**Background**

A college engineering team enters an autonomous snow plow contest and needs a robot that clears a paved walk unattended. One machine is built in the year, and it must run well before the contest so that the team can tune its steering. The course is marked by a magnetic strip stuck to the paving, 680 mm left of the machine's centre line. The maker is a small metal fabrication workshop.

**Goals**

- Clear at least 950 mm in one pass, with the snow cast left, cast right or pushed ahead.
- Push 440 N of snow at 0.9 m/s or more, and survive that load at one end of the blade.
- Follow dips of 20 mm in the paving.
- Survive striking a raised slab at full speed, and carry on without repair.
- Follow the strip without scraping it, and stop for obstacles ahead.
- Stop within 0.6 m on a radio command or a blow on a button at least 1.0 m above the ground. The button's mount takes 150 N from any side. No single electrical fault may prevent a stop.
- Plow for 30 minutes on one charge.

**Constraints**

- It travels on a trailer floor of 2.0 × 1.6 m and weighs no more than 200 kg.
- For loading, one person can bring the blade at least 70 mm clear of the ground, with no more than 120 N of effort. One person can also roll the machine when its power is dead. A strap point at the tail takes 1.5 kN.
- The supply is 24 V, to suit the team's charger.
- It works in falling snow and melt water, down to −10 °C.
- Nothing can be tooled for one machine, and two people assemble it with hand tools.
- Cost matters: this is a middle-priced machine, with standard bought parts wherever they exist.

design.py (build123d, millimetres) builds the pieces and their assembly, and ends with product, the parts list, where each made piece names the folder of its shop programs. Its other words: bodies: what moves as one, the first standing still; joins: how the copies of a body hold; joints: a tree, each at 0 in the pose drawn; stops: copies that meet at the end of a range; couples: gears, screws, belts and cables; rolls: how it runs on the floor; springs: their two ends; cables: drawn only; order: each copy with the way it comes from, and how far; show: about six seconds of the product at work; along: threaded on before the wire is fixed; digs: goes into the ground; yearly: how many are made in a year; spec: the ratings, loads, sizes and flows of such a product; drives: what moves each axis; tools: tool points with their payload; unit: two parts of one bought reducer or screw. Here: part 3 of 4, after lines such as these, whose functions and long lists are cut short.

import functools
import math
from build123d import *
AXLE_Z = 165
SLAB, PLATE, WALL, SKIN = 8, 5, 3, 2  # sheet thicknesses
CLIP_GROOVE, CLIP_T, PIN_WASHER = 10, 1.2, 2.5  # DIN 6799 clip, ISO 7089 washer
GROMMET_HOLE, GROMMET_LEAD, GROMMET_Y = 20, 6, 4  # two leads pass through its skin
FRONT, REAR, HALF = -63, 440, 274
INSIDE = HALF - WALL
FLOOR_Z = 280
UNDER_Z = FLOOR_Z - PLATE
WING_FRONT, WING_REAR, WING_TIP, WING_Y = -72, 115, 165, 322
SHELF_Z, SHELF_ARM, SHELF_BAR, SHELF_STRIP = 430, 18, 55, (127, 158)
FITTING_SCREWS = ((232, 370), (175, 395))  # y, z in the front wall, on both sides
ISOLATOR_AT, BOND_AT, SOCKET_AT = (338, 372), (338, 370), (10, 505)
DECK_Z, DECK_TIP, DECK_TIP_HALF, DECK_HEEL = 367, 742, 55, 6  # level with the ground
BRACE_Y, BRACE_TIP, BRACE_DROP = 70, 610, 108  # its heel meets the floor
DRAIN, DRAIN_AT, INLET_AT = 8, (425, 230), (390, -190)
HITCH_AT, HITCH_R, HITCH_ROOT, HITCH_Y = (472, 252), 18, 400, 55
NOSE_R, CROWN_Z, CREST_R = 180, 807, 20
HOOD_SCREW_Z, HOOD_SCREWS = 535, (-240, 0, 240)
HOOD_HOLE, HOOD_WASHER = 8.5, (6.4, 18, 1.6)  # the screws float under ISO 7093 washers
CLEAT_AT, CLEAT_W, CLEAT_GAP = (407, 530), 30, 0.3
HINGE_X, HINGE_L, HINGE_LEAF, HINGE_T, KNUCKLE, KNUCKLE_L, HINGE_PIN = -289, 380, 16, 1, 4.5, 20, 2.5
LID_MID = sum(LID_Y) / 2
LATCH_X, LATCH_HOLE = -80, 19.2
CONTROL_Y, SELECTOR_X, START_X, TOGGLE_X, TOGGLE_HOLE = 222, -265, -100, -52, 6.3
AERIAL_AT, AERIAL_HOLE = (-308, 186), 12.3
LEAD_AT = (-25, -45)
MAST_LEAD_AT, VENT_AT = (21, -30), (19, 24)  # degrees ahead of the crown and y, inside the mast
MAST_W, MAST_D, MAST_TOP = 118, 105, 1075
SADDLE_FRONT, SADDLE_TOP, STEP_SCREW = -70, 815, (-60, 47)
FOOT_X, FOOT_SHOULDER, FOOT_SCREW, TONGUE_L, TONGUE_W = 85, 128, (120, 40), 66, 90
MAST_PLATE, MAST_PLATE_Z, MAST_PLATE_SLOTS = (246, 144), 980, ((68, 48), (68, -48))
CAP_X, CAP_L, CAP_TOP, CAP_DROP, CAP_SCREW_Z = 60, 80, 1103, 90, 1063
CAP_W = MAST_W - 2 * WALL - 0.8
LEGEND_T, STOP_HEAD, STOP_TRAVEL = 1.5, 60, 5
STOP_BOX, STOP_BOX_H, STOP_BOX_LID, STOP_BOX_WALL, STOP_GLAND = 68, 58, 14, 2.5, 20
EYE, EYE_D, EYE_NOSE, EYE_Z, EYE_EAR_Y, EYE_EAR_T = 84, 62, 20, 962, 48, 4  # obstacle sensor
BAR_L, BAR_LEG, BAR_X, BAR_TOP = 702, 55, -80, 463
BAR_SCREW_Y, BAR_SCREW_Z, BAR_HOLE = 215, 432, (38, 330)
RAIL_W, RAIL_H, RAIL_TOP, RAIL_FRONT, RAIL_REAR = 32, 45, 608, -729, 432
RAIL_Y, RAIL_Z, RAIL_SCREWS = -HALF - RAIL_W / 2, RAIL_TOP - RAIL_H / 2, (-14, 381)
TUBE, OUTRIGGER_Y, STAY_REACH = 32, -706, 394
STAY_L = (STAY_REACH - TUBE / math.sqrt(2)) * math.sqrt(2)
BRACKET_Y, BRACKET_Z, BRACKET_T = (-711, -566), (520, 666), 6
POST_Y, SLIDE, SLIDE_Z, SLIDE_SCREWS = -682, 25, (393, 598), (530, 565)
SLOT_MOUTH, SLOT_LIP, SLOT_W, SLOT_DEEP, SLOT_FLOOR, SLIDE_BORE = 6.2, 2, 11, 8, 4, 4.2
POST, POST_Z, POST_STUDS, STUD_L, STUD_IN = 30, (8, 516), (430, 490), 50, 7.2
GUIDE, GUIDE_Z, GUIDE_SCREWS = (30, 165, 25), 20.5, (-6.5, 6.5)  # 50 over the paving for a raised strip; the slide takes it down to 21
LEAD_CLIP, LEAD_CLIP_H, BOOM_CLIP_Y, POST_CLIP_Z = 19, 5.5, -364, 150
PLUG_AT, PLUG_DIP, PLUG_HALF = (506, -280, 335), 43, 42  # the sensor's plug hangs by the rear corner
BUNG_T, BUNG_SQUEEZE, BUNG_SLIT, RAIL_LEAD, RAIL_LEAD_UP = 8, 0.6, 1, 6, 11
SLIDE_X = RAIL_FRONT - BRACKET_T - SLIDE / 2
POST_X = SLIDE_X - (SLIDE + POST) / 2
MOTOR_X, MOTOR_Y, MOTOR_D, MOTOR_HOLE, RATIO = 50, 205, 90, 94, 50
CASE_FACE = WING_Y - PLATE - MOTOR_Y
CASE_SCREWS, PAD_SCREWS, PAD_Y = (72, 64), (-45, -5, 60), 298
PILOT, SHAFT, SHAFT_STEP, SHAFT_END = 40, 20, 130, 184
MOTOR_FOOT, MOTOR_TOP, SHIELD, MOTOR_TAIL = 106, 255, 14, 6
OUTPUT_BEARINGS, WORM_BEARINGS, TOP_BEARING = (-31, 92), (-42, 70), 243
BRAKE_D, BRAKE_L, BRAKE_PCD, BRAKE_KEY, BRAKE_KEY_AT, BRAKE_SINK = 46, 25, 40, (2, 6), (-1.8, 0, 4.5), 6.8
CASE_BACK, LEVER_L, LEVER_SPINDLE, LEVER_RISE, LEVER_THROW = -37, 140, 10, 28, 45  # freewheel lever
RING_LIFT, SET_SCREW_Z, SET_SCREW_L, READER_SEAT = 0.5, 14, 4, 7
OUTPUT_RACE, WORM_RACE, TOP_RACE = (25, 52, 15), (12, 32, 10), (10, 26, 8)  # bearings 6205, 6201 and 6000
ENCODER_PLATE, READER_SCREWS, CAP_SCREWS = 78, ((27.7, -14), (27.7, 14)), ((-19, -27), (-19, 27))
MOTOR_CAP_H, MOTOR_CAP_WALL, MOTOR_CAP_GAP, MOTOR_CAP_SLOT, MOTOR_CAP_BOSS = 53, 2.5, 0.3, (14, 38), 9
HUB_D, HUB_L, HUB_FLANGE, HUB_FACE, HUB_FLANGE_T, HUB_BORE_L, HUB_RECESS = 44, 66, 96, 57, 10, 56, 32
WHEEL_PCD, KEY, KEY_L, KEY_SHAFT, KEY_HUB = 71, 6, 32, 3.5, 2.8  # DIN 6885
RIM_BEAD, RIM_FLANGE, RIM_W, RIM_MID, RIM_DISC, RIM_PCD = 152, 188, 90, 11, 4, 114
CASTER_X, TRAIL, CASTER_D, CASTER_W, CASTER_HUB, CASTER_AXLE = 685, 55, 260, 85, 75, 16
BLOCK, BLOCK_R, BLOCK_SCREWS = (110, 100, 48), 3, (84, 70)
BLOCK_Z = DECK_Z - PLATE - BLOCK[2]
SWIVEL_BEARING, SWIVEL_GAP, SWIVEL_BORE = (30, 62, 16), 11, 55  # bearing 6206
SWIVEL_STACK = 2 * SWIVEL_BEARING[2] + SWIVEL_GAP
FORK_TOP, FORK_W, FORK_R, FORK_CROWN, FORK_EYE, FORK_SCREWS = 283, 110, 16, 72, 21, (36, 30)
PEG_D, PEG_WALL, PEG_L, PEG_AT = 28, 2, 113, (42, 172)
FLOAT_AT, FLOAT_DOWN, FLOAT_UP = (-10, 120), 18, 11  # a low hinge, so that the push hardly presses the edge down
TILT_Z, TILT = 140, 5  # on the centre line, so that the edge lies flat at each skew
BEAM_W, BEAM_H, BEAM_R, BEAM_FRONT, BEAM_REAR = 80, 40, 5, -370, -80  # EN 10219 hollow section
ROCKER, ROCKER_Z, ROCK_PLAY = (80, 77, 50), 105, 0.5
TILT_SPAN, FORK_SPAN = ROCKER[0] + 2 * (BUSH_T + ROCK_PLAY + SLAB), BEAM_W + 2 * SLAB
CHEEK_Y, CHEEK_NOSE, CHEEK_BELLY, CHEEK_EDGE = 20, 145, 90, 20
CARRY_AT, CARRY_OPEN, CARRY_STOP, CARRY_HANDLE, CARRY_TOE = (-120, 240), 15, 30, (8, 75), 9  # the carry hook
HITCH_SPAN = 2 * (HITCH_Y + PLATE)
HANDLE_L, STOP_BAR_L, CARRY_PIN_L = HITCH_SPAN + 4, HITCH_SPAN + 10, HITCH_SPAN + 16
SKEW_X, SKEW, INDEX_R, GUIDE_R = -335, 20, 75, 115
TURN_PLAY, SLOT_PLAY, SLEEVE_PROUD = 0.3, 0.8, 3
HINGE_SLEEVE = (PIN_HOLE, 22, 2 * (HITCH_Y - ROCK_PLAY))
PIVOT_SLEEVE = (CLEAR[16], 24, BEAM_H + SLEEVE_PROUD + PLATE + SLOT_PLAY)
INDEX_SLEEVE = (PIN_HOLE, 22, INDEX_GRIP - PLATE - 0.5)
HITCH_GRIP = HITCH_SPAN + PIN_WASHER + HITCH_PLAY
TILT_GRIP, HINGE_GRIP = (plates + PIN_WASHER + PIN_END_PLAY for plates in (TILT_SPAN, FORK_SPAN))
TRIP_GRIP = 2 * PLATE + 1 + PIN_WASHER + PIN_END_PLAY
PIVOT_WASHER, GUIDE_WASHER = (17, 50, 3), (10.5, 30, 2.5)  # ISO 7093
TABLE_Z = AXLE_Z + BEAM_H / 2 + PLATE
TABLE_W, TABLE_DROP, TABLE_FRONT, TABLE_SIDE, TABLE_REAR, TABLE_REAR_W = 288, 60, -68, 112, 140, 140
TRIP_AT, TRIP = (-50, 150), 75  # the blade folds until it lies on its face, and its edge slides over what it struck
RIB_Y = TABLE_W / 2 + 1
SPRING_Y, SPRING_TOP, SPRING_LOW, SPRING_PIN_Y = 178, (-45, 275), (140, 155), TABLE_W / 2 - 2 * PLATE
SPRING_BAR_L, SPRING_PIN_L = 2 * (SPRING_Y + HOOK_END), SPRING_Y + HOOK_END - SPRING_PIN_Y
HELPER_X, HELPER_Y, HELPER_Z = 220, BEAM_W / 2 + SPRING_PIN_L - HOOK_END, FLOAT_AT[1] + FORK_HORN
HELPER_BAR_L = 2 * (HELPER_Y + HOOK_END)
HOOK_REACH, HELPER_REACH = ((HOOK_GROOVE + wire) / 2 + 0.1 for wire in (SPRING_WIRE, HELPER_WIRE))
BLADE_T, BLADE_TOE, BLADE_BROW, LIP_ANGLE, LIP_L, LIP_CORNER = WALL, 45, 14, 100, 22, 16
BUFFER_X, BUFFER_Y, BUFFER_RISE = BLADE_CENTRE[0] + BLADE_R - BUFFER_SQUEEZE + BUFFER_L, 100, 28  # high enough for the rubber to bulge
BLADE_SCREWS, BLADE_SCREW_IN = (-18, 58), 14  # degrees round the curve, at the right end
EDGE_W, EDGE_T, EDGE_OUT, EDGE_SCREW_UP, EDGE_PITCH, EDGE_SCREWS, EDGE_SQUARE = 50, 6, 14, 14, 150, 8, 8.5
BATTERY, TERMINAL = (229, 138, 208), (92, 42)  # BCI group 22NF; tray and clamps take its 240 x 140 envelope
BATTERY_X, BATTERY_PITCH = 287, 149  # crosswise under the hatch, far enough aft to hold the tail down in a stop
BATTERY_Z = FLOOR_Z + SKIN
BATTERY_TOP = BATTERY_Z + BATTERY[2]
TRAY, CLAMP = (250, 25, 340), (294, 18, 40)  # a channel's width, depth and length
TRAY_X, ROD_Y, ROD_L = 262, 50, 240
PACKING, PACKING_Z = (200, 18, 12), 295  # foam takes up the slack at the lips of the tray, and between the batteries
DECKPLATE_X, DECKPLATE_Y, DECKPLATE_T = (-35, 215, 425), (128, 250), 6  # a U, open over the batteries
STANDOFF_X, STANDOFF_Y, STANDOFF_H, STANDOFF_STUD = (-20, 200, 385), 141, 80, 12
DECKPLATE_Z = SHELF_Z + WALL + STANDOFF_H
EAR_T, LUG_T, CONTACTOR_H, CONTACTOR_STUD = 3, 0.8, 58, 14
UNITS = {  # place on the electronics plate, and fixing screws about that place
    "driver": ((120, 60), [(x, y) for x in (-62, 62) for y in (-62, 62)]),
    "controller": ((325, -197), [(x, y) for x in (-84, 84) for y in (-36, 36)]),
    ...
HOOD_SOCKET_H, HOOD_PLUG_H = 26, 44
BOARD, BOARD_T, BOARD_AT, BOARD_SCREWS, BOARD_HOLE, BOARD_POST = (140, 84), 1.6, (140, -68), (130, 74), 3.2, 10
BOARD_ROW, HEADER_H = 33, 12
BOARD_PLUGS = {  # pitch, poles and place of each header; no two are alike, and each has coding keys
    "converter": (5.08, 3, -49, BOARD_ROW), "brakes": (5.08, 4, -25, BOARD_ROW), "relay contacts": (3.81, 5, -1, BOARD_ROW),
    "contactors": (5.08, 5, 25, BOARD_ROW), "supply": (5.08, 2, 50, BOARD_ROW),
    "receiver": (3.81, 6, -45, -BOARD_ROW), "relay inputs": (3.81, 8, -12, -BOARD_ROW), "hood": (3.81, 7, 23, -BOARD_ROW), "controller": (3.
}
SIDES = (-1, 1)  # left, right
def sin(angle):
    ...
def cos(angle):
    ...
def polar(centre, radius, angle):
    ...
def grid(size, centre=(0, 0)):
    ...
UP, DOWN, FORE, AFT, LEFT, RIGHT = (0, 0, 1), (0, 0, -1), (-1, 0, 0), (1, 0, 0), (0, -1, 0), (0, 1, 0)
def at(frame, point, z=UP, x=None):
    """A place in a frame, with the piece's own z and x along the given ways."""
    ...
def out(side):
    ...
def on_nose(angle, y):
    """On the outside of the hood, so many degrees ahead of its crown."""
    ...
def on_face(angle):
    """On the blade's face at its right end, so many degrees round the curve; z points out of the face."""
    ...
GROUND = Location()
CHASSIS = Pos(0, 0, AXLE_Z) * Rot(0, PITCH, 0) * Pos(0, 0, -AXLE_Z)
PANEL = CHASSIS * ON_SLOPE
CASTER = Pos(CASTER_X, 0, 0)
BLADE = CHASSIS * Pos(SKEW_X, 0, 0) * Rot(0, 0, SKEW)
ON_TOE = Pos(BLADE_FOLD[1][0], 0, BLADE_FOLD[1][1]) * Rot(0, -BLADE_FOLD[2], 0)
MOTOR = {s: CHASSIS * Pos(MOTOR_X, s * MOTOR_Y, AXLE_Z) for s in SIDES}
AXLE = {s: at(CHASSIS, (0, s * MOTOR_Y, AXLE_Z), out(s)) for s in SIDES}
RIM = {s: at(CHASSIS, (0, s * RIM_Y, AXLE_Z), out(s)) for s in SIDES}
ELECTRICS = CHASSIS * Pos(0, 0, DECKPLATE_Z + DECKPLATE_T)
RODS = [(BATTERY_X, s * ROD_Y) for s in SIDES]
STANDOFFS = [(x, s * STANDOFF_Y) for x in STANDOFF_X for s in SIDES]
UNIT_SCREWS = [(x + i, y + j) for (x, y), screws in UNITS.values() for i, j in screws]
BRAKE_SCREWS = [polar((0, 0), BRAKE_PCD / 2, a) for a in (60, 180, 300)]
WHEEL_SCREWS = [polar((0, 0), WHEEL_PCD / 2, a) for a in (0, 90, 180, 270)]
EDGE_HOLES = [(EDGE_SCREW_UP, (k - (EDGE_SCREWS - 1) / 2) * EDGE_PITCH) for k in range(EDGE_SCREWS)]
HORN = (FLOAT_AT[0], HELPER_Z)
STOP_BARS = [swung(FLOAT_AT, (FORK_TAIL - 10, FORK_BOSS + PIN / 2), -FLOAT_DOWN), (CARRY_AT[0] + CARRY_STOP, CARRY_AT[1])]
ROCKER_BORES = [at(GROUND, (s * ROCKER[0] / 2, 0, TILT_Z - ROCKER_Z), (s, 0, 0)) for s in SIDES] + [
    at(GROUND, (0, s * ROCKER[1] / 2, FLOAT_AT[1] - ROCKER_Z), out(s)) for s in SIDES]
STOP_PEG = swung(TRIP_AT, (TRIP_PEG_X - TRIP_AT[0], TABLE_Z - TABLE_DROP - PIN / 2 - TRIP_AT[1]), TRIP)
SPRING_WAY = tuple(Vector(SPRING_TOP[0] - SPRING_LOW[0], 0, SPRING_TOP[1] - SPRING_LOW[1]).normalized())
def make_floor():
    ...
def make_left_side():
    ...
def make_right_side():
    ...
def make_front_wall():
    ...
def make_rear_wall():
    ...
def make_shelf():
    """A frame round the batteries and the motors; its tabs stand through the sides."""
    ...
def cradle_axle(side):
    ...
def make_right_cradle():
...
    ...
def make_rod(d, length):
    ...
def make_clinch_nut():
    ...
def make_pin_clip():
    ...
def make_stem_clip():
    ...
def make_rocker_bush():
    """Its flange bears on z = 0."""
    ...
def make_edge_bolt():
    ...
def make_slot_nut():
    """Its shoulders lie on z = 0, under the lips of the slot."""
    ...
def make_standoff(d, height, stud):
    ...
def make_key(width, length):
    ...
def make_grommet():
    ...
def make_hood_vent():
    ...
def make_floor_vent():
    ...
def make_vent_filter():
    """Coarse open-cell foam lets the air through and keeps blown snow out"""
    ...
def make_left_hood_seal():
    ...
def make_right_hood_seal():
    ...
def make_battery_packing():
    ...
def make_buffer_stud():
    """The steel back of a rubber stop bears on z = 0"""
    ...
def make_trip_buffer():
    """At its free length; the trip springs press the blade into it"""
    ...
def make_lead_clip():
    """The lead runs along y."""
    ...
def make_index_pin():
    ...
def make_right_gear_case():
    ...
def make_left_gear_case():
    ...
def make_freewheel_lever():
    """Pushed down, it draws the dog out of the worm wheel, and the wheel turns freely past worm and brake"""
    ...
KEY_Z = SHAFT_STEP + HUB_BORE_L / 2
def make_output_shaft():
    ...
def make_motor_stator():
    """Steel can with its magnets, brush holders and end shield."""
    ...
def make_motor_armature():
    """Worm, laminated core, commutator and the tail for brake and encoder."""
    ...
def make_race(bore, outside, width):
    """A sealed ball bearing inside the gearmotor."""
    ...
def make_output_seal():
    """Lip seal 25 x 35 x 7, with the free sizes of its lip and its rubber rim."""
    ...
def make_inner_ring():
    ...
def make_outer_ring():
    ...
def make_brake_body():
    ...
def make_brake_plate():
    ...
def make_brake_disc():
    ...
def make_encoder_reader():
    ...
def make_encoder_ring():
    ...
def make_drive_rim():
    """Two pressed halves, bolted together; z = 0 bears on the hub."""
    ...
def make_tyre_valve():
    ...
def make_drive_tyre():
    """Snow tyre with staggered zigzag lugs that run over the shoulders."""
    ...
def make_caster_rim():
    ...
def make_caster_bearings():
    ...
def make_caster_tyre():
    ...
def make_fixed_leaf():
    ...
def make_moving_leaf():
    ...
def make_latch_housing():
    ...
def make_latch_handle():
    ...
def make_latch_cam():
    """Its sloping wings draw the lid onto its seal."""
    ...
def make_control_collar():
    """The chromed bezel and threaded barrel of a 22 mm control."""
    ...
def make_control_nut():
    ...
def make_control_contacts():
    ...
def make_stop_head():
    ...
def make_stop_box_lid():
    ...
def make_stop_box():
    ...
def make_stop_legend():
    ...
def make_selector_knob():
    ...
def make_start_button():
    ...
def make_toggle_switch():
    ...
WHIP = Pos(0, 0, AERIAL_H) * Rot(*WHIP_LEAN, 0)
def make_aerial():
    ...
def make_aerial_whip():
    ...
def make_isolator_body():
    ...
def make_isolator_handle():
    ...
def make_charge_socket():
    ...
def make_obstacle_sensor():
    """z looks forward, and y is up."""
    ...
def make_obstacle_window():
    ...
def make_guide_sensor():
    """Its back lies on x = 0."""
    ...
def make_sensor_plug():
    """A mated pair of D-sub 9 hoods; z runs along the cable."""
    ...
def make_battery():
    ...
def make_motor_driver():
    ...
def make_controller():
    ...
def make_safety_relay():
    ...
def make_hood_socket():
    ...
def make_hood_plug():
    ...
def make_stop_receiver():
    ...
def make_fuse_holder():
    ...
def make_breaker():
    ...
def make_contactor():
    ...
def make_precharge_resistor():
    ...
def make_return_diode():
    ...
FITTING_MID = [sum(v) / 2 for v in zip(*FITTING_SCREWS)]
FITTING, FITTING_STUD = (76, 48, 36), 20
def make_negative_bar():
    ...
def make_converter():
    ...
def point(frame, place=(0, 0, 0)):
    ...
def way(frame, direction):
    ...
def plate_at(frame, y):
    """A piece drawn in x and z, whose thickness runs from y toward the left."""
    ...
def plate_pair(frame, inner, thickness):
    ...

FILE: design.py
CASE = {s: CHASSIS * Pos(0, s * MOTOR_Y, AXLE_Z) for s in SIDES}
BRAKE = {s: MOTOR[s] * Pos(0, 0, MOTOR_TOP) for s in SIDES}
ENCODER = {s: BRAKE[s] * Pos(0, 0, BRAKE_L + WALL) for s in SIDES}
SWIVEL = CASTER * Pos(0, 0, BLOCK_Z)
SWIVEL_SEATS = (0, SWIVEL_BEARING[2] + SWIVEL_GAP)
FORK = at(CASTER, (0, 0, FORK_TOP), DOWN, RIGHT)
CASTER_WHEEL = at(CASTER, (TRAIL, 0, CASTER_D / 2), RIGHT)
LID = PANEL * Pos(0, 0, KNUCKLE)
LID_HINGE = PANEL * Pos(HINGE_X, LID_MID, 0)
LATCH = LID * Pos(LATCH_X, LID_MID, SKIN)
SELECTOR, START, TOGGLE = (PANEL * Pos(x, CONTROL_Y, 0) for x in (SELECTOR_X, START_X, TOGGLE_X))
AERIAL = PANEL * Pos(*AERIAL_AT, 0)
LID_GROMMET, MAST_GROMMET = PANEL * Pos(*LEAD_AT, 0), CHASSIS * on_nose(*MAST_LEAD_AT)
VENT, INLET = CHASSIS * on_nose(*VENT_AT), at(CHASSIS, (*INLET_AT, UNDER_Z), DOWN)
STOP = CHASSIS * Pos(CAP_X, 0, CAP_TOP + LEGEND_T)
UNDER_CAP = STOP * Pos(0, 0, -LEGEND_T - WALL)
OBSTACLE = at(CHASSIS, (0, 0, EYE_Z), FORE, LEFT)
ISOLATOR = at(CHASSIS, (ISOLATOR_AT[0], HALF, ISOLATOR_AT[1]), RIGHT)
SOCKET = at(CHASSIS, (REAR, *SOCKET_AT), AFT)
UNIT = {name: ELECTRICS * Pos(*place, 0) for name, (place, _) in UNITS.items()}
STOP_BOARD = ELECTRICS * Pos(*BOARD_AT, BOARD_POST)
STAY_HALF = STAY_L * cos(45) / 2
POST_FRONT, SLIDE_BACK = POST_X - POST / 2, RAIL_FRONT - BRACKET_T
SLEEVE_Z = AXLE_Z - BEAM_H / 2 - SLEEVE_PROUD
SLEEVE_TOP = SLEEVE_Z + PIVOT_SLEEVE[2]
HOOD_WASHERS = [*[at(CHASSIS, (FRONT - SKIN, y, HOOD_SCREW_Z), FORE) for y in HOOD_SCREWS], *[at(CHASSIS, (CLEAT_AT[0], s * HALF, CLEAT_AT[1]), out(s)) for s in SIDES]]
PLATE_SCREWS = [*[at(CHASSIS, (STEP_SCREW[0], s * STEP_SCREW[1], SADDLE_TOP + WALL)) for s in SIDES], at(CHASSIS, (BOND_AT[0], -HALF, BOND_AT[1]), LEFT),
                *[BLADE * on_face(angle) * Pos(0, 0, 0.03) for angle in BLADE_SCREWS]]
LEAD_CLIPS = [at(CHASSIS, (RAIL_FRONT, BOOM_CLIP_Y, RAIL_TOP - TUBE / 2), FORE, UP), at(CHASSIS, (POST_FRONT, POST_Y, POST_CLIP_Z), FORE, LEFT)]
LEVER = {s: at(CASE[s], (0, s * CASE_BACK, 0), out(-s), (cos(LEVER_RISE), 0, sin(LEVER_RISE))) for s in SIDES}
STUD_PADS = [UNIT[name] * Pos(0, 0, CONTACTOR_H) for name in ("first contactor", "second contactor")]
ROCKER_BLOCK = CHASSIS * Pos(FLOAT_AT[0], 0, ROCKER_Z)
PACKINGS = [*[at(CHASSIS, (BATTERY_X, s * (TRAY[0] / 2 - SKIN), PACKING_Z), out(-s)) for s in SIDES],
            at(CHASSIS, (BATTERY_X - (BATTERY_PITCH - BATTERY[1]) / 2, 0, BATTERY_Z + BATTERY[2] / 2), AFT, UP)]
HOOK = CHASSIS * Pos(CARRY_AT[0], 0, CARRY_AT[1])
TILT_PIN = at(CHASSIS, (FLOAT_AT[0] - TILT_SPAN / 2, 0, TILT_Z), FORE)
HINGE_PIN_AT = at(CHASSIS, (FLOAT_AT[0], -FORK_SPAN / 2, FLOAT_AT[1]), LEFT)
HITCH_PINS = [at(CHASSIS, (x, -HITCH_SPAN / 2, z), LEFT) for x, z in (HITCH_AT, CARRY_AT)]
TRIP_PINS = [at(BLADE, (TRIP_AT[0], s * (TABLE_W / 2 - PLATE), TRIP_AT[1]), out(-s)) for s in SIDES]
GRIPS = [(TILT_PIN, TILT_GRIP), *[(place, HITCH_GRIP) for place in HITCH_PINS], (HINGE_PIN_AT, HINGE_GRIP), *[(place, TRIP_GRIP) for place in TRIP_PINS]]
HELPERS = [at(CHASSIS, (HELPER_X + HELPER_REACH, s * HELPER_Y, HELPER_Z), FORE, UP) for s in SIDES]
SPRINGS = [at(BLADE, (SPRING_LOW[0], s * SPRING_Y, SPRING_LOW[1]), SPRING_WAY, (SPRING_WAY[2], 0, -SPRING_WAY[0])) * Pos(0, 0, -HOOK_REACH) for s in SIDES]
BUFFERS = [at(BLADE, (BUFFER_X, s * BUFFER_Y, TABLE_Z + BUFFER_RISE), FORE, LEFT) for s in SIDES]
PLUG_WAY = (0, cos(PLUG_DIP), -sin(PLUG_DIP))
PLUG_ENDS = [tuple(p + s * PLUG_HALF * w for p, w in zip(PLUG_AT, PLUG_WAY)) for s in SIDES]

if __name__ == "__main__":
    tyre = make_drive_tyre()
    assembly = Compound(children=[
        at(CHASSIS, (0, 0, UNDER_Z)) * make_floor(),  # Floor-1
        plate_at(CHASSIS, -INSIDE) * make_left_side(),  # Left side-1
        plate_at(CHASSIS, HALF) * make_right_side(),  # Right side-1
        at(CHASSIS, (FRONT, 0, 0), AFT) * make_front_wall(),  # Front wall-1
        at(CHASSIS, (REAR - WALL, 0, 0), AFT) * make_rear_wall(),  # Rear wall-1
        at(CHASSIS, (0, 0, SHELF_Z)) * make_shelf(),  # Shelf-1
        at(CHASSIS, (cradle_axle(-1), -WING_Y, 0), RIGHT, FORE) * make_left_cradle(),  # Left cradle-1
        at(CHASSIS, (cradle_axle(-1), WING_Y, 0), LEFT, AFT) * make_right_cradle(),  # Right cradle-1
        *[place * make_hinge_cheek() for place in plate_pair(CHASSIS, CHEEK_Y, PLATE)],  # Hinge cheek
        *[at(CHASSIS, (FLOAT_AT[0] + s * (TILT_SPAN / 2 - SLAB), 0, TILT_Z), (s, 0, 0), out(s)) * make_tilt_ear() for s in SIDES],  # Tilt ear
        *[at(CHASSIS, (x, -STOP_BAR_L / 2, z), RIGHT) * make_stop_bar() for x, z in STOP_BARS],  # Stop bar
        at(CHASSIS, (HELPER_X, -HELPER_BAR_L / 2, HELPER_Z), RIGHT) * make_helper_bar(),  # Helper bar-1
        at(HOOK, (0, -HINGE_SLEEVE[2] / 2, 0), RIGHT) * make_hinge_sleeve(),  # Hinge sleeve-1
        *[place * make_hitch_lug() for place in plate_pair(CHASSIS, HITCH_Y, PLATE)],  # Hitch lug
        Pos(0, 0, DECK_Z - PLATE) * make_tail_deck(),  # Tail deck-1
        *[place * make_tail_brace() for place in plate_pair(GROUND, BRACE_Y, PLATE)],  # Tail brace

        CHASSIS * make_hood(),  # Hood-1
        *[place * make_hood_cleat() for place in plate_pair(CHASSIS, INSIDE - CLEAT_GAP - WALL, WALL)],  # Hood cleat
        *[at(CHASSIS, (FRONT + WALL, y, HOOD_SCREW_Z), AFT) * make_clinch_nut() for y in HOOD_SCREWS],  # Clinch nut
        *[at(CHASSIS, (CLEAT_AT[0], s * (INSIDE - CLEAT_GAP - WALL), CLEAT_AT[1]), out(-s)) * make_clinch_nut() for s in SIDES],  # Clinch nut
        *[at(CHASSIS, (CAP_X, s * (CAP_W / 2 - WALL), CAP_SCREW_Z), out(-s)) * make_clinch_nut() for s in SIDES],  # Clinch nut
        *[place * make_washer(*HOOD_WASHER) for place in HOOD_WASHERS],  # Hood washer
        *[place * Pos(0, 0, HOOD_WASHER[2]) * make_button_screw(6, 16) for place in HOOD_WASHERS],  # Hood screw
        CHASSIS * make_left_hood_seal(),  # Left hood seal-1
        CHASSIS * make_right_hood_seal(),  # Right hood seal-1
        VENT * make_hood_vent(),  # Hood vent-1
        INLET * make_floor_vent(),  # Floor vent-1
        *[place * make_vent_filter() for place in (VENT, INLET)],  # Vent filter
        LID * make_lid(),  # Lid-1
        PANEL * make_lid_seal(),  # Lid seal-1
        LID_HINGE * make_fixed_leaf(),  # Fixed leaf-1
        LID_HINGE * make_moving_leaf(),  # Moving leaf-1
        LATCH * make_latch_housing(),  # Latch housing-1
        at(LATCH, (0, 0, -SKIN), DOWN) * make_nut(19, 22, 2.5),  # Latch nut-1
        LATCH * make_latch_handle(),  # Latch handle-1
        LATCH * make_latch_cam(),  # Latch cam-1
        SELECTOR * make_control_collar(),  # Selector collar-1
        SELECTOR * make_selector_knob(),  # Selector knob-1
        SELECTOR * Pos(0, 0, -SKIN) * make_control_nut(),  # Selector nut-1
        SELECTOR * make_control_contacts(),  # Selector contacts-1
        START * make_control_collar(),  # Start collar-1
        START * make_start_button(),  # Start button-1
        START * Pos(0, 0, -SKIN) * make_control_nut(),  # Start nut-1
        START * make_control_contacts(),  # Start contacts-1
        TOGGLE * make_toggle_switch(),  # Toggle switch-1
        TOGGLE * make_nut(6, 8, 2),  # Toggle nut-1
        AERIAL * make_aerial(),  # Aerial-1
        AERIAL * WHIP * make_aerial_whip(),  # Aerial whip-1
        at(AERIAL, (0, 0, -SKIN), DOWN) * make_nut(12, 15, 2.5),  # Aerial nut-1
        *[place * make_grommet() for place in (LID_GROMMET, MAST_GROMMET)],  # Grommet

        at(CHASSIS, (0, 0, 0), AFT) * make_mast(),  # Mast-1
        *[place * make_mast_saddle() for place in plate_pair(CHASSIS, MAST_W / 2, WALL)],  # Mast saddle
        at(CHASSIS, (0, 0, SADDLE_TOP)) * make_mast_step(),  # Mast step-1
        *[place * make_button_screw(5, 12) for place in PLATE_SCREWS],  # Panel screw
        *[at(place, (0, 0, -WALL), DOWN) * make_lock_nut(5) for place in PLATE_SCREWS],  # Panel screw nut
        CHASSIS * make_mast_foot(),  # Mast foot-1
        at(CHASSIS, (MAST_D, 0, MAST_PLATE_Z), AFT) * make_mast_plate(),  # Mast plate-1
        at(CHASSIS, (CAP_X, 0, CAP_TOP), DOWN, RIGHT) * make_mast_cap(),  # Mast cap-1

        *[at(CHASSIS, (FOOT_SCREW[0], s * FOOT_SCREW[1], CROWN_Z + WALL)) * make_button_screw(6, 16) for s in SIDES],  # Mast screw
        *[at(CHASSIS, (CAP_X, s * MAST_W / 2, CAP_SCREW_Z), out(s)) * make_button_screw(6, 16) for s in SIDES],  # Mast screw
        *[at(CHASSIS, (FOOT_SCREW[0], s * FOOT_SCREW[1], CROWN_Z - SKIN), DOWN) * make_lock_nut(6) for s in SIDES],  # Mast nut
        STOP * Pos(0, 0, -LEGEND_T) * make_stop_legend(),  # Stop legend-1
        STOP * make_control_collar(),  # Stop collar-1
        STOP * make_stop_head(),  # Stop button-1
        UNDER_CAP * make_stop_box_lid(),  # Stop box lid-1
        UNDER_CAP * make_stop_box(),  # Stop box-1
        UNDER_CAP * Pos(0, 0, -STOP_BOX_WALL) * make_control_nut(),  # Stop nut-1
        STOP * make_control_contacts(),  # Stop contacts-1
        OBSTACLE * make_obstacle_sensor(),  # Obstacle sensor-1
        OBSTACLE * make_obstacle_window(),  # Obstacle window-1
        *[OBSTACLE * Pos(s * EYE_EAR_Y, 0, EYE_EAR_T) * make_button_screw(5, 16) for s in SIDES],  # Obstacle sensor screw
        *[at(OBSTACLE, (s * EYE_EAR_Y, 0, -WALL), DOWN, RIGHT) * make_lock_nut(5) for s in SIDES],  # Obstacle sensor nut

        at(CHASSIS, (BAR_X, 0, BAR_TOP), LEFT, FORE) * make_yellow_bar(),  # Yellow bar-1
        *[at(CHASSIS, (BAR_X, s * BAR_SCREW_Y, BAR_SCREW_Z), AFT) * make_bar_spacer() for s in SIDES],  # Bar spacer
        *[at(CHASSIS, (BAR_X - PLATE, s * BAR_SCREW_Y, BAR_SCREW_Z), FORE) * make_hex_bolt(8, 40) for s in SIDES],  # Bar bolt
        *[at(CHASSIS, (FRONT + WALL, s * BAR_SCREW_Y, BAR_SCREW_Z), AFT) * make_lock_nut(8) for s in SIDES],  # Bar nut

        at(CHASSIS, (0, RAIL_Y, RAIL_Z), AFT) * make_boom_rail(),  # Boom rail-1
        *[at(CHASSIS, (x, -HALF, RAIL_Z), LEFT) * make_rail_sleeve() for x in RAIL_SCREWS],  # Rail sleeve
        *[at(CHASSIS, (x, RAIL_Y, RAIL_Z), AFT) * make_rail_bung() for x in (RAIL_FRONT, RAIL_REAR - BUNG_T)],  # Rail bung
        at(CHASSIS, (RAIL_FRONT + TUBE / 2, OUTRIGGER_Y, RAIL_TOP - TUBE / 2), RIGHT) * make_outrigger(),  # Outrigger-1
        at(CHASSIS, (RAIL_FRONT + TUBE + STAY_HALF, -HALF - RAIL_W - STAY_HALF, RAIL_TOP - TUBE / 2), (1, 1, 0), (1, -1, 0)) * make_boom_stay(),  # Boom stay-1
        at(CHASSIS, (RAIL_FRONT, -HALF - SKIN, RAIL_TOP), UP, LEFT) * make_boom_gusset(),  # Boom gusset-1
        at(CHASSIS, (SLIDE_BACK, 0, 0), AFT) * make_post_bracket(),  # Post bracket-1
        *[at(CHASSIS, (x, -HALF - RAIL_W, RAIL_Z), LEFT) * make_hex_bolt(8, 50) for x in RAIL_SCREWS],  # Rail bolt
        *[at(CHASSIS, (x, -INSIDE, RAIL_Z), RIGHT) * make_lock_nut(8) for x in RAIL_SCREWS],  # Rail nut
        at(CHASSIS, (SLIDE_X, POST_Y, 0)) * make_post_slide(),  # Post slide-1
        *[at(CHASSIS, (SLIDE_BACK - SLOT_LIP, POST_Y, z), AFT, UP) * make_slot_nut() for z in SLIDE_SCREWS],  # Slot nut
        *[at(CHASSIS, (SLIDE_BACK - SLIDE + SLOT_LIP, POST_Y, z), FORE, UP) * make_slot_nut() for z in POST_STUDS],  # Slot nut
        *[at(CHASSIS, (RAIL_FRONT, POST_Y, z), AFT) * make_button_screw(5, 12) for z in SLIDE_SCREWS],  # Slide screw
        at(CHASSIS, (POST_X, POST_Y, 0)) * make_post(),  # Post-1
        *[at(CHASSIS, (SLIDE_BACK - SLIDE + STUD_IN - STUD_L, POST_Y, z), FORE) * make_rod(5, STUD_L) for z in POST_STUDS],  # Post stud
        *[at(CHASSIS, (POST_FRONT, POST_Y, z), FORE) * make_lock_nut(5) for z in POST_STUDS],  # Post nut
        at(CHASSIS, (POST_FRONT, POST_Y, GUIDE_Z)) * make_guide_sensor(),  # Guide sensor-1
        *[at(CHASSIS, (POST_FRONT + POST, POST_Y, GUIDE_Z + z), AFT) * make_socket_screw(4, 40) for z in GUIDE_SCREWS],  # Guide sensor screw
        at(CHASSIS, PLUG_AT, PLUG_WAY) * make_sensor_plug(),  # Sensor plug-1
        *[place * make_lead_clip() for place in LEAD_CLIPS],  # Lead clip

        CASE[-1] * make_left_gear_case(),  # Left gear case-1
        CASE[1] * make_right_gear_case(),  # Right gear case-1
        *[LEVER[s] * make_freewheel_lever() for s in SIDES],  # Freewheel lever
        *[AXLE[s] * make_output_shaft() for s in SIDES],  # Output shaft
        *[AXLE[s] * Pos(0, 0, z) * make_race(*OUTPUT_RACE) for s in SIDES for z in OUTPUT_BEARINGS],  # Output bearing
        *[AXLE[s] * Pos(0, 0, OUTPUT_BEARINGS[1] + OUTPUT_RACE[2]) * make_output_seal() for s in SIDES],  # Output seal
        *[MOTOR[s] * make_motor_stator() for s in SIDES],  # Motor stator
        *[MOTOR[s] * make_motor_armature() for s in SIDES],  # Motor armature
        *[MOTOR[s] * Pos(0, 0, z) * make_race(*WORM_RACE) for s in SIDES for z in WORM_BEARINGS],  # Worm bearing
        *[MOTOR[s] * Pos(0, 0, TOP_BEARING) * make_race(*TOP_RACE) for s in SIDES],  # Motor bearing
        *[MOTOR[s] * Pos(0, 0, MOTOR_FOOT) * make_motor_collar() for s in SIDES],  # Motor collar
        *[at(BRAKE[s], BRAKE_KEY_AT, FORE, UP) * make_key(*BRAKE_KEY) for s in SIDES],  # Brake key
        *[BRAKE[s] * make_brake_disc() for s in SIDES],  # Brake disc
        *[BRAKE[s] * make_brake_plate() for s in SIDES],  # Brake plate
        *[BRAKE[s] * make_brake_body() for s in SIDES],  # Brake coil
        *[ENCODER[s] * Pos(0, 0, -WALL) * make_encoder_plate() for s in SIDES],  # Encoder plate
        *[ENCODER[s] * Pos(*p, 0) * make_brake_screw() for s in SIDES for p in BRAKE_SCREWS],  # Brake screw
        *[ENCODER[s] * Pos(0, 0, RING_LIFT) * make_encoder_ring() for s in SIDES],  # Encoder ring
        *[at(ENCODER[s], (-MOTOR_TAIL / 2 - SET_SCREW_L, 0, RING_LIFT + SET_SCREW_Z), FORE) * make_rod(3, SET_SCREW_L) for s in SIDES],  # Encoder set screw
        *[ENCODER[s] * make_encoder_reader() for s in SIDES],  # Encoder reader
        *[ENCODER[s] * Pos(*p, READER_SEAT) * make_socket_screw(3, 10) for s in SIDES for p in READER_SCREWS],  # Reader screw
        *[BRAKE[s] * make_motor_cap() for s in SIDES],  # Motor cap
        *[BRAKE[s] * Pos(*p, MOTOR_CAP_H) * make_socket_screw(3, 30) for s in SIDES for p in CAP_SCREWS],  # Motor cap screw
        *[AXLE[s] * Pos(*p, CASE_FACE + PLATE) * make_hex_bolt(8, 16) for s in SIDES for p in grid(CASE_SCREWS)],  # Cradle bolt
        *[at(CHASSIS, (x, s * PAD_Y, FLOOR_Z)) * make_hex_bolt(8, 20) for s in SIDES for x in PAD_SCREWS],  # Wing bolt
        *[at(AXLE[s], (SHAFT / 2 - KEY_SHAFT, 0, KEY_Z), AFT, UP) * make_key(KEY, KEY_L) for s in SIDES],  # Hub key
        *[AXLE[s] * Pos(0, 0, SHAFT_STEP) * make_hub() for s in SIDES],  # Hub
        *[AXLE[s] * Pos(0, 0, SHAFT_STEP + HUB_BORE_L) * make_hub_washer() for s in SIDES],  # Hub washer
        *[AXLE[s] * Pos(0, 0, SHAFT_STEP + HUB_BORE_L + PLATE) * make_hex_bolt(8, 25) for s in SIDES],  # Hub bolt
        *[RIM[s] * make_drive_rim() for s in SIDES],  # Drive rim
        *[RIM[s] * tyre for s in SIDES],  # Drive tyre
        *[RIM[s] * Pos(*polar((0, 0), RIM_PCD / 2, 315), RIM_DISC) * make_tyre_valve() for s in SIDES],  # Tyre valve
        *[RIM[s] * Pos(*p, RIM_DISC) * make_hex_bolt(8, 16) for s in SIDES for p in WHEEL_SCREWS],  # Wheel bolt

        SWIVEL * make_caster_block(),  # Caster block-1
        SWIVEL * Pos(0, 0, -WALL) * make_bearing_retainer(),  # Bearing retainer-1
        *[SWIVEL * Pos(0, 0, z) * make_outer_ring() for z in SWIVEL_SEATS],  # Swivel outer ring
        *[SWIVEL * Pos(0, 0, z) * make_inner_ring() for z in SWIVEL_SEATS],  # Swivel inner ring
        SWIVEL * Pos(0, 0, SWIVEL_BEARING[2]) * make_outer_spacer(),  # Outer spacer-1
        SWIVEL * Pos(0, 0, SWIVEL_BEARING[2]) * make_inner_spacer(),  # Inner spacer-1
        SWIVEL * Pos(0, 0, SWIVEL_STACK) * make_stem_clip(),  # Stem clip-1
        CASTER * Pos(0, 0, FORK_TOP) * make_caster_stem(),  # Caster stem-1
        *[CASTER * Pos(*p, DECK_Z) * make_hex_bolt(8, 70) for p in grid(BLOCK_SCREWS)],  # Block bolt
        *[at(SWIVEL, (*p, -WALL), DOWN) * make_lock_nut(8) for p in grid(BLOCK_SCREWS)],  # Block nut
        FORK * make_left_fork_leg(),  # Left fork leg-1
        FORK * make_right_fork_leg(),  # Right fork leg-1
        *[at(CASTER, (PEG_AT[0], s * FORK_W / 2, PEG_AT[1]), out(s)) * make_caster_tube() for s in SIDES],  # Caster tube
        *[at(CASTER, (*p, FORK_TOP - PLATE), DOWN) * make_button_screw(8, 20) for p in grid(FORK_SCREWS)],  # Fork screw
        CASTER_WHEEL * make_caster_bearings(),  # Caster bearings-1
        CASTER_WHEEL * make_caster_rim(),  # Caster rim-1
        CASTER_WHEEL * make_caster_tyre(),  # Caster tyre-1
        *[at(CASTER_WHEEL, (0, 0, s * CASTER_HUB / 2), (0, 0, s)) * make_axle_spacer() for s in SIDES],  # Axle spacer
        at(CASTER_WHEEL, (0, 0, -FORK_W / 2), DOWN) * make_hex_bolt(16, 130),  # Caster axle-1
        at(CASTER_WHEEL, (0, 0, FORK_W / 2)) * make_lock_nut(16),  # Axle nut-1

        at(CHASSIS, (0, 0, AXLE_Z), AFT) * make_push_beam(),  # Push beam-1
        *[place * make_beam_fork() for place in plate_pair(CHASSIS, BEAM_W / 2, SLAB)],  # Beam fork
        at(CHASSIS, (CARRY_AT[0], -CARRY_PIN_L / 2, AXLE_Z), RIGHT) * make_carry_pin(),  # Carry pin-1
        at(CHASSIS, (SKEW_X + INDEX_R, 0, TABLE_Z - PLATE - INDEX_SLEEVE[2])) * make_index_sleeve(),  # Index sleeve-1
        at(CHASSIS, (SKEW_X, 0, SLEEVE_Z)) * make_pivot_sleeve(),  # Pivot sleeve-1
        at(CHASSIS, (SKEW_X + GUIDE_R, 0, SLEEVE_Z)) * make_guide_sleeve(),  # Guide sleeve-1
        ROCKER_BLOCK * make_rocker_block(),  # Rocker block-1
        *[ROCKER_BLOCK * place * make_rocker_bush() for place in ROCKER_BORES],  # Rocker bush
        *[place * make_carry_hook() for place in plate_pair(HOOK, HITCH_Y, PLATE)],  # Carry hook
        at(HOOK, (CARRY_HANDLE[0], -HANDLE_L / 2, CARRY_HANDLE[1]), RIGHT) * make_hook_handle(),  # Hook handle-1
        *[place * make_helper_spring() for place in HELPERS],  # Helper spring
        HINGE_PIN_AT * make_hinge_pin(),  # Hinge pin-1
        TILT_PIN * make_tilt_pin(),  # Tilt pin-1
        *[place * make_hitch_pin() for place in HITCH_PINS],  # Hitch pin
        *[place * make_trip_pin() for place in TRIP_PINS],  # Trip pin
        *[at(place, (0, 0, PIN_WASHER - grip), DOWN) * make_washer(13, 24, PIN_WASHER) for place, grip in GRIPS],  # Pin washer
        *[at(place, (0, 0, -grip), DOWN) * make_pin_clip() for place, grip in GRIPS],  # Pin clip
        at(BLADE, (0, 0, TABLE_Z), DOWN, RIGHT) * make_pivot_plate(),  # Pivot plate-1
        at(CHASSIS, (SKEW_X, 0, SLEEVE_TOP)) * make_washer(*PIVOT_WASHER),  # Pivot washer-1
        at(CHASSIS, (SKEW_X, 0, SLEEVE_TOP + PIVOT_WASHER[2])) * make_hex_bolt(16, 80),  # Pivot bolt-1
        at(CHASSIS, (SKEW_X, 0, SLEEVE_Z), DOWN) * make_lock_nut(16),  # Pivot nut-1
        at(CHASSIS, (SKEW_X + GUIDE_R, 0, SLEEVE_TOP)) * make_washer(*GUIDE_WASHER),  # Guide washer-1
        at(CHASSIS, (SKEW_X + GUIDE_R, 0, SLEEVE_TOP + GUIDE_WASHER[2])) * make_hex_bolt(10, 65),  # Guide bolt-1
        at(CHASSIS, (SKEW_X + GUIDE_R, 0, SLEEVE_Z), DOWN) * make_lock_nut(10),  # Guide nut-1
        at(CHASSIS, (SKEW_X + INDEX_R, 0, TABLE_Z)) * make_index_pin(),  # Index pin-1
        *[at(BLADE, (SPRING_LOW[0], s * SPRING_PIN_Y, SPRING_LOW[1]), out(s)) * make_spring_pin() for s in SIDES],  # Spring pin
        *[at(CHASSIS, (HORN[0], s * BEAM_W / 2, HORN[1]), out(s)) * make_spring_pin() for s in SIDES],  # Spring pin
        *[place * Pos(0, 0, -SLAB) * make_buffer_lug() for place in BUFFERS],  # Buffer lug
        *[place * make_buffer_stud() for place in BUFFERS],  # Buffer stud
        *[place * make_trip_buffer() for place in BUFFERS],  # Trip buffer
        *[at(place, (0, 0, -SLAB), DOWN) * make_lock_nut(8) for place in BUFFERS],  # Buffer nut
        BLADE * make_blade(),  # Blade-1
        *[place * make_blade_rib() for place in plate_pair(BLADE, RIB_Y, PLATE)],  # Blade rib
        *[at(BLADE, (STOP_PEG[0], s * (RIB_Y + 2 * PLATE), STOP_PEG[1]), out(-s)) * make_stop_peg() for s in SIDES],  # Stop peg
        at(BLADE, (SPRING_TOP[0], -SPRING_BAR_L / 2, SPRING_TOP[1]), RIGHT) * make_spring_bar(),  # Spring bar-1
        *[place * make_trip_spring() for place in SPRINGS],  # Trip spring
        BLADE * ON_TOE * Pos(0, 0, BLADE_T) * make_cutting_edge(),  # Cutting edge-1
        *[BLADE * ON_TOE * Pos(*p, BLADE_T + EDGE_T) * make_edge_bolt() for p in EDGE_HOLES],  # Edge bolt
        *[at(BLADE * ON_TOE, (*p, 0), DOWN) * make_lock_nut(8) for p in EDGE_HOLES],  # Edge nut

        at(CHASSIS, (TRAY_X, 0, FLOOR_Z), UP, RIGHT) * make_battery_tray(),  # Battery tray-1
        *[place * make_battery_packing() for place in PACKINGS],  # Battery packing
        *[at(CHASSIS, (BATTERY_X + s * BATTERY_PITCH / 2, 0, BATTERY_Z), UP, out(-s)) * make_battery() for s in SIDES],  # Battery
        *[at(CHASSIS, (*p, BATTERY_TOP + WALL), DOWN) * make_battery_clamp() for p in RODS],  # Battery clamp
        *[at(CHASSIS, (*p, (UNDER_Z + BATTERY_TOP + WALL + ROD_L) / 2)) * make_rod(6, ROD_L) for p in RODS],  # Battery rod
        *[at(CHASSIS, (*p, UNDER_Z), DOWN) * make_lock_nut(6) for p in RODS],  # Rod nut
        *[at(CHASSIS, (*p, BATTERY_TOP + WALL)) * make_lock_nut(6) for p in RODS],  # Rod nut
        at(CHASSIS, (FRONT + WALL, -FITTING_MID[0], FITTING_MID[1]), AFT) * make_converter(),  # Converter-1
        at(CHASSIS, (FRONT + WALL, *FITTING_MID), AFT) * make_negative_bar(),  # Negative bar-1
        *[at(CHASSIS, (FRONT, s * y, z), FORE) * make_button_screw(5, 12) for s in SIDES for y, z in FITTING_SCREWS],  # Fitting screw
        ISOLATOR * make_isolator_body(),  # Isolator-1
        ISOLATOR * make_isolator_handle(),  # Isolator handle-1
        *[place * make_nut(22, 26, 2.5) for place in (ISOLATOR, at(SOCKET, (0, 0, -WALL), DOWN))],  # Panel nut
        SOCKET * make_charge_socket(),  # Charge socket-1
        *[at(CHASSIS, (*p, SHELF_Z + WALL)) * make_standoff(6, STANDOFF_H, STANDOFF_STUD) for p in STANDOFFS],  # Plate standoff
        *[at(CHASSIS, (*p, SHELF_Z), DOWN) * make_lock_nut(6) for p in STANDOFFS],  # Standoff nut
        ELECTRICS * Pos(0, 0, -DECKPLATE_T) * make_electronics_plate(),  # Electronics plate-1
        *[ELECTRICS * Pos(*p, 0) * make_socket_screw(6, 16) for p in STANDOFFS],  # Plate screw
        UNIT["driver"] * make_motor_driver(),  # Motor driver-1
        UNIT["controller"] * make_controller(),  # Controller-1
        UNIT["safety relay"] * make_safety_relay(),  # Safety relay-1
        UNIT["hood socket"] * make_hood_socket(),  # Hood socket-1
        UNIT["hood socket"] * make_hood_plug(),  # Hood plug-1
        UNIT["receiver"] * make_stop_receiver(),  # Stop receiver-1
        *[UNIT[name] * make_contactor() for name in ("first contactor", "second contactor")],  # Contactor
        *[place * make_precharge_resistor() for place in STUD_PADS],  # Precharge resistor
        *[place * Pos(0, 0, LUG_T) * make_return_diode() for place in STUD_PADS],  # Return diode
        *[place * Pos(s * CONTACTOR_STUD, 0, 2 * LUG_T) * make_nut(8, 13, 4) for place in STUD_PADS for s in SIDES],  # Stud nut
        UNIT["breaker"] * make_breaker(),  # Breaker-1
        UNIT["control fuse"] * make_fuse_holder(),  # Control fuse-1
        UNIT["charge fuse"] * make_fuse_holder(),  # Charge fuse-1
        *[ELECTRICS * Pos(*p, EAR_T) * make_socket_screw(4, 10) for p in UNIT_SCREWS],  # Unit screw
        *[STOP_BOARD * Pos(*p, -BOARD_POST) * make_standoff(3, BOARD_POST, 6) for p in grid(BOARD_SCREWS)],  # Board standoff
        STOP_BOARD * make_stop_board(),  # Stop board-1
        *[STOP_BOARD * Pos(*p, BOARD_T) * make_socket_screw(3, 6) for p in grid(BOARD_SCREWS)],  # Board screw
    ])


# ---------------------------------------------------------------- product
def one(*names):
    return [f"{name}-1" for name in names]


def many(name, last, first=1):
    return [f"{name}-{k}" for k in range(first, last + 1)]


def of_side(side, *names, each=1):
    """The left or the right copies of pieces that each drive has."""
    first = 1 if side < 0 else each + 1
    return [copy for name in names for copy in many(name, first + each - 1, first)]


def made(material, finish, *names, **more):
    return {name: {"folder": name.lower().replace(" ", "_"), "material": material, "finish": finish, **more} for name in names}


def standard(size, *names, finish="zinc steel"):
    return {name: {"bought": size, "finish": finish} for name in names}


def bought(name, material, finish, grams, *threads):
    return {"bought": name, "material": material, "finish": finish, "grams": grams, **({"threads": list(threads)} if threads else {})}


def thread(d, pitch, start, end, male=False):
    return {"male": male, "d": d, "pitch": pitch, "from": list(start), "to": list(end)}


def panel_nut(d, pitch, flats, height, grams):
    return bought(f"hex lock nut M{d}x{pitch}, {flats} across flats, {height} high", "brass", "nickel", grams, thread(d, pitch, (0, 0, 0), (0, 0, height)))


def control(name, unit):
    return {f"{name} collar": bought(unit, "zinc", "chrome", 30, thread(22, 1.5, (0, 0, -13), (0, 0, 0), male=True)),
            f"{name} nut": bought(unit, "PA6", "grey plastic", 4, thread(22, 1.5, (0, 0, -6), (0, 0, 0))),
            f"{name} contacts": bought(unit, "PA6", "grey plastic", 28)}


def case_threads(side):
    top = UNDER_Z - AXLE_Z
    return ([thread(8, 1.25, (x, side * CASE_FACE, z), (x, side * (CASE_FACE - 14), z)) for x, z in grid(CASE_SCREWS)]
            + [thread(8, 1.25, (x, side * (PAD_Y - MOTOR_Y), top), (x, side * (PAD_Y - MOTOR_Y), top - 19)) for x in PAD_SCREWS])


def standoff(d, pitch, height, stud, grams):
    return bought(f"brass spacer bolt M{d}, {height} high, with a stud of {stud}", "brass", "brass", grams,
                  thread(d, pitch, (0, 0, 0), (0, 0, -stud), male=True), thread(d, pitch, (0, 0, height), (0, 0, height - min(0.7 * height, 2.5 * d))))


def put(copies, direction=None, travel=200, frame=CHASSIS):
    copies = [copies] if isinstance(copies, str) else copies
    return {"put": copies, "from": way(frame, direction), "travel": travel} if direction else {"put": copies}


def along(copies, *moves, frame=CHASSIS):
    return {"put": [copies] if isinstance(copies, str) else copies, "path": [way(frame, move) for move in moves]}


def welds(piece, *others):
    return [[piece, other, "weld"] for other in others]


def hinge(name, on, moves, frame, place, axis, **more):
    return {"name": name, "type": "hinge", "on": on, "moves": moves, "at": point(frame, place), "axis": way(frame, axis), **more}


def slide(name, on, frame, place, axis, travel, **more):
    return {"name": name, "type": "slide", "on": on, "moves": name, "at": point(frame, place), "axis": way(frame, axis), "range": [0, travel], **more}


def cable(d, finish, *points, leaves=None, arrives=None):
    """A smooth run through points of the chassis."""
    spots = [Vector(p) for p in points]
    legs = [(b - a) / (b - a).dot(b - a) for a, b in zip(spots, spots[1:])]  # the shorter leg leads the way at a point
    ways = [Vector(leaves) if leaves else legs[0], *[a + b for a, b in zip(legs, legs[1:])], Vector(arrives) if arrives else legs[-1]]
    bodies = ["sensor plug" if p in (PLUG_AT, *PLUG_ENDS) else "chassis" for p in points]
    return {"d": d, "finish": finish, "through": [[body, point(CHASSIS, p), way(CHASSIS, w.normalized())] for body, p, w in zip(bodies, points, ways)]}


def inside(frame, place=(0, 0, 0)):
    """A place of any frame, measured in the chassis."""
    return tuple(point(CHASSIS.inverse() * frame, place))


def header(name, above=0):
    return inside(STOP_BOARD, (*BOARD_PLUGS[name][2:], BOARD_T + HEADER_H + above))


def pole(battery, side):
    """A terminal of the front (-1) or the rear (1) battery."""
    return BATTERY_X + battery * (BATTERY_PITCH / 2 - TERMINAL[1]), side * TERMINAL[0], BATTERY_TOP + 12


def wall_stud(side, k, above=0):
    return FRONT + WALL + FITTING[2] - 10, side * (FITTING_MID[0] + k * FITTING_STUD), FITTING_MID[1] + FITTING[1] / 2 + 14 + above


def driver_stud(k, above=0):
    return inside(UNIT["driver"], (-40, 20 * k - 50, 36 + above))


def on_unit(name, *place):
    return inside(UNIT[name], place)


def contactor_stud(name, k):
    return on_unit(f"{name} contactor", k * CONTACTOR_STUD, 0, CONTACTOR_H + 16)


def fuse_stud(name, k):
    return on_unit(name, 0, 17 * k, 52 if name == "breaker" else 36)


def through(frame, side):
    """A lead's straight run down through one hole of a grommet."""
    return [inside(frame, (0, side * GROMMET_Y, z)) for z in (18, 4, -6, -18)]


def through_clip(place):
    return [inside(place, (0, k * SLAB, LEAD_CLIP_H)) for k in (-1, 0, 1)]


def controller_screw(k, row, above=0):
    return inside(UNIT["controller"], (10 * k - 65, 34 * row, 62 + above))


def window(y, x=10):
    """A lead's straight run up through the window of the electronics plate."""
    return [(x, y, DECKPLATE_Z - 14), (x, y, DECKPLATE_Z + 16)]


def motor_cables(side, studs, lane, encoder_input):
    """lane: where the brake's lead passes the window."""
    y = side * MOTOR_Y
    power = [cable(6, finish, inside(MOTOR[side], (MOTOR_D / 2, 0, z)), (120 + k, y - side * 22, 385 - k), (95 + k, side * 135, 395 - k), (50 + k, side * 95, 420 - k),
                   *window(driver_stud(stud)[1], 18), (49, driver_stud(stud)[1], 578), driver_stud(stud), leaves=AFT, arrives=DOWN)
             for finish, z, k, stud in zip((RED, BLACK_LEAD), (222, 212), (0, 9), studs)]
    brake = cable(3, BLACK_LEAD, inside(BRAKE[side], (BRAKE_D / 2, 0, 18)), (102, y, 439), (118, y - side * 30, 450), (70, side * 118, 462), *window(lane, -2),
                  (45, -22 + side * 4, 572), (105, -30 + side * 4, 580), header("brakes"), leaves=AFT, arrives=DOWN)
    encoder = cable(4.5, GREY, inside(ENCODER[side], (35.7, 0, 5)), (104, y, 453), (126, y - side * 32, 464), (78, side * 116, 474), *window(encoder_input, 6),
                    (35, encoder_input, 545), on_unit("driver", -55, encoder_input - UNITS["driver"][0][1], 18), leaves=AFT, arrives=AFT)
    return [*power, brake, encoder]


def hood_lead(d, finish, k, *points, leaves):
    """A lead of the hood, which ends in place k of the hood's plug."""
    top = on_unit("hood socket", 0, 8 * k - 28, HOOD_SOCKET_H + HOOD_PLUG_H)
    return cable(d, finish, *points, (*top[:2], top[2] + 30), top, leaves=leaves, arrives=DOWN)

def drive_steps(side):
    name = "left" if side < 0 else "right"
    own = functools.partial(of_side, side)
    return [
        {"group": f"{name} drive", "steps": [
            put([f"{name.title()} gear case-1", *own("Freewheel lever", "Output shaft", "Output seal", "Motor stator", "Motor armature", "Motor bearing"), *own("Output bearing", "Worm bearing", each=2)]),
            put(own("Motor collar"), UP, 250), put(own("Brake key"), FORE, 60), put(own("Brake disc", "Brake plate", "Brake coil"), UP, 80),
            put(own("Encoder plate"), UP, 60), put(own("Brake screw", each=3), UP, 70), put(own("Encoder ring", "Encoder reader"), UP, 40),
            put(own("Encoder set screw"), FORE, 50), put(own("Reader screw", each=2), UP, 40), put(own("Motor cap"), UP, 80), put(own("Motor cap screw", each=2), UP, 50)]},
        put(f"@{name} drive", DOWN, 420), put(own("Cradle bolt", each=4), out(side), 100), put(own("Wing bolt", each=len(PAD_SCREWS)), UP, 60),
        put(own("Hub key"), AFT, 60), put(own("Hub"), out(side), 100), put(own("Hub washer"), out(side), 40), put(own("Hub bolt"), out(side), 50),
        put(own("Drive rim", "Drive tyre", "Tyre valve"), out(side), 200), put(own("Wheel bolt", each=4), out(side), 100)]


def panel_screws(*numbers):
    return [put(f"{name}-{k}", direction, 25, PLATE_SCREWS[k - 1]) for k in numbers for name, direction in (("Panel screw", UP), ("Panel screw nut", DOWN))]


def control_steps(name, head, frame):
    return [put(one(f"{name} collar", head), UP, 60, frame), put(f"{name} nut-1", DOWN, 40, frame), put(f"{name} contacts-1", DOWN, 40, frame)]


STEEL, ALUMINIUM, BLACK, BARE, ZINC = "mild steel S235", "aluminium 6061-T6", "black paint", "aluminium", "zinc steel"
RED, BLACK_LEAD, GREY, PALE = "red rubber", "black rubber", "grey plastic", "#dcd8c8 plastic"
GEARMOTOR = "wheelchair gearmotor 24 V 500 W, 3000 rpm, worm gearbox 50:1 with freewheel lever"
SPRING_BRAKE = "spring-applied brake 0.5 N m, 24 V, bore 6, 46 x 25"
RING_ENCODER = "bearingless magnetic shaft encoder 5 V, 8192 steps, for a 6 mm shaft"
SNOW_WHEEL = "pneumatic snow wheel 13 x 5.00-6 on two-part rim, 4 x M8 on 71"
TAIL_WHEEL = "ribbed caster wheel 3.00-4, tubeless, on a bolted rim with ball bearings for a 16 mm axle"
PIANO_HINGE = "piano hinge 32 x 1, 380 long, steel, undrilled"
TURN_LATCH = "quarter-turn latch with T-handle, M19, grip 8.5, IP65"
STOP_SWITCH = "emergency stop button 22 mm, 60 mm head, twist release, 2 NC, IP65"
MODE_SWITCH = "selector switch 22 mm, two positions, 2 NO, 24 V, IP65"
START_SWITCH = "push button 22 mm, green, 1 NO + 1 NC, 24 V, IP65"
RANGER = "obstacle sensor 24 V 3 W, 0.3 to 8 m, IP67"
MAIN_SWITCH = "battery isolator switch 24 V 150 A with screw-on handle"
SWIVEL_RACE = "sealed deep groove ball bearing 6206-2RS, 30 x 62 x 16"
STOP_CASE = "enclosure 68 x 68 x 58 for one 22 mm control, with seals and cable gland, IP66"
HOOD_CONNECTOR = "keyed rectangular connector with locking lever, 40 poles 50 V 5 A and one coaxial contact, surface mounting"
WHIP_AERIAL = "swivel whip aerial 915 MHz, M12 stud, with its base seal and coaxial lead"
HOOD_TAPE = "self-adhesive EPDM foam tape 9 x 4.5, cut to length"
BUMP_STOP = "rubber bump stop 40 x 40, EPDM 55 Shore A, 130 N/mm, one stud M8 x 23"
DRIVEN = {"left": -1, "right": 1}
SCRAPER = one("Blade", "Cutting edge") + many("Blade rib", 2) + many("Stop peg", 2) + many("Edge bolt", EDGE_SCREWS) + many("Edge nut", EDGE_SCREWS)
SCRAPER += many("Panel screw", 5, 4) + many("Panel screw nut", 5, 4)
CARRIED = {"after": {"carry hook": CARRY_OPEN}, "holds_by": one("Carry hook", "Carry pin")}
SERVICE_COIL = [(x, -320 + k / 2, z) for k in range(9) for x, z in [polar((341, 492), 28, -60 * k)]]
SPARE_PLUG = [(451, -58, 532), (451, -61, 497)]

product = {
    "name": "Autonomous snow plow",
    "yearly": 1,
    "pieces": {
        **made(STEEL, BLACK, "Floor", "Left side", "Right side", "Front wall", "Rear wall", "Shelf", "Left cradle", "Right cradle", "Hinge cheek", "Tilt ear",
               "Stop bar", "Helper bar", "Hitch lug", "Tail deck", "Tail brace", "Hood", "Hood cleat", "Lid", "Mast", "Mast saddle", "Mast step", "Mast foot", "Mast plate", "Mast cap",
               "Bar spacer", "Push beam", "Beam fork", "Carry pin", "Carry hook", "Hook handle", "Hinge sleeve", "Pivot sleeve", "Guide sleeve", "Index sleeve",
               "Buffer lug", "Spring pin", "Blade rib", "Stop peg", "Spring bar", "Battery tray", "Battery clamp"),
        **made("structural steel S355", BLACK, "Pivot plate"),
        **made(STEEL, BLACK, "Blade", inside="#7a1f1c paint"),
        **made(STEEL, "#e8c21a paint", "Yellow bar"),
        **made(STEEL, ZINC, "Left fork leg", "Right fork leg", "Caster tube", "Bearing retainer", "Hub washer", "Inner spacer", "Outer spacer", "Axle spacer", "Rocker block"),
        **made("steel C45", ZINC, "Hub", "Caster stem", "Hinge pin", "Tilt pin", "Hitch pin", "Trip pin"),
        **made("wear steel 450 HB", "dark grey paint", "Cutting edge"),
        **made("spring steel", BLACK, "Trip spring", "Helper spring"),
        **made("aluminium 6063-T6", BARE, "Boom rail", "Rail sleeve", "Outrigger", "Boom stay", "Post slide"),
        **made("aluminium 5052-H32", BARE, "Boom gusset", "Post bracket", "Electronics plate", "Encoder plate"),
        **made(ALUMINIUM, BARE, "Caster block"),
        **made("PVC", "#ece8c8 plastic", "Post"),
        **made("PA12", "black plastic", "Motor cap"),
        **made("foam", "black foam", "Lid seal", "Motor collar"),
        **made("rubber EPDM", "black rubber", "Rail bung"),
        **made("ABS", "#e4e0cf plastic", "Stop legend"),
        **made("FR4", "green", "Stop board"),

        "Left gear case": bought(GEARMOTOR, "aluminium A380", BLACK, 1900, *case_threads(-1)),
        "Right gear case": bought(GEARMOTOR, "aluminium A380", BLACK, 1900, *case_threads(1)),
        "Freewheel lever": bought(GEARMOTOR, STEEL, BLACK, 110),
        "Output shaft": bought(GEARMOTOR, "steel C45", "steel", 1500, thread(8, 1.25, (0, 0, SHAFT_END), (0, 0, SHAFT_END - 20))),
        "Output bearing": bought(GEARMOTOR, "bearing steel", "steel", 130),
        "Output seal": bought(GEARMOTOR, "rubber NBR", "black rubber", 7),
        "Motor stator": bought(GEARMOTOR, STEEL, BLACK, 2000, *[thread(3, 0.5, (*p, MOTOR_TOP), (*p, MOTOR_TOP - 11)) for p in BRAKE_SCREWS]),
        "Motor armature": bought(GEARMOTOR, "steel C45", "copper", 1900),
        "Worm bearing": bought(GEARMOTOR, "bearing steel", "steel", 37),
        "Motor bearing": bought(GEARMOTOR, "bearing steel", "steel", 19),
        "Brake coil": bought(SPRING_BRAKE, STEEL, ZINC, 148),
        "Brake plate": bought(SPRING_BRAKE, STEEL, "steel", 29),
        "Brake disc": bought(SPRING_BRAKE, "steel hub, aluminium disc with linings", "black linings", 13),
        "Encoder reader": bought(RING_ENCODER, "zinc", "zinc", 32),
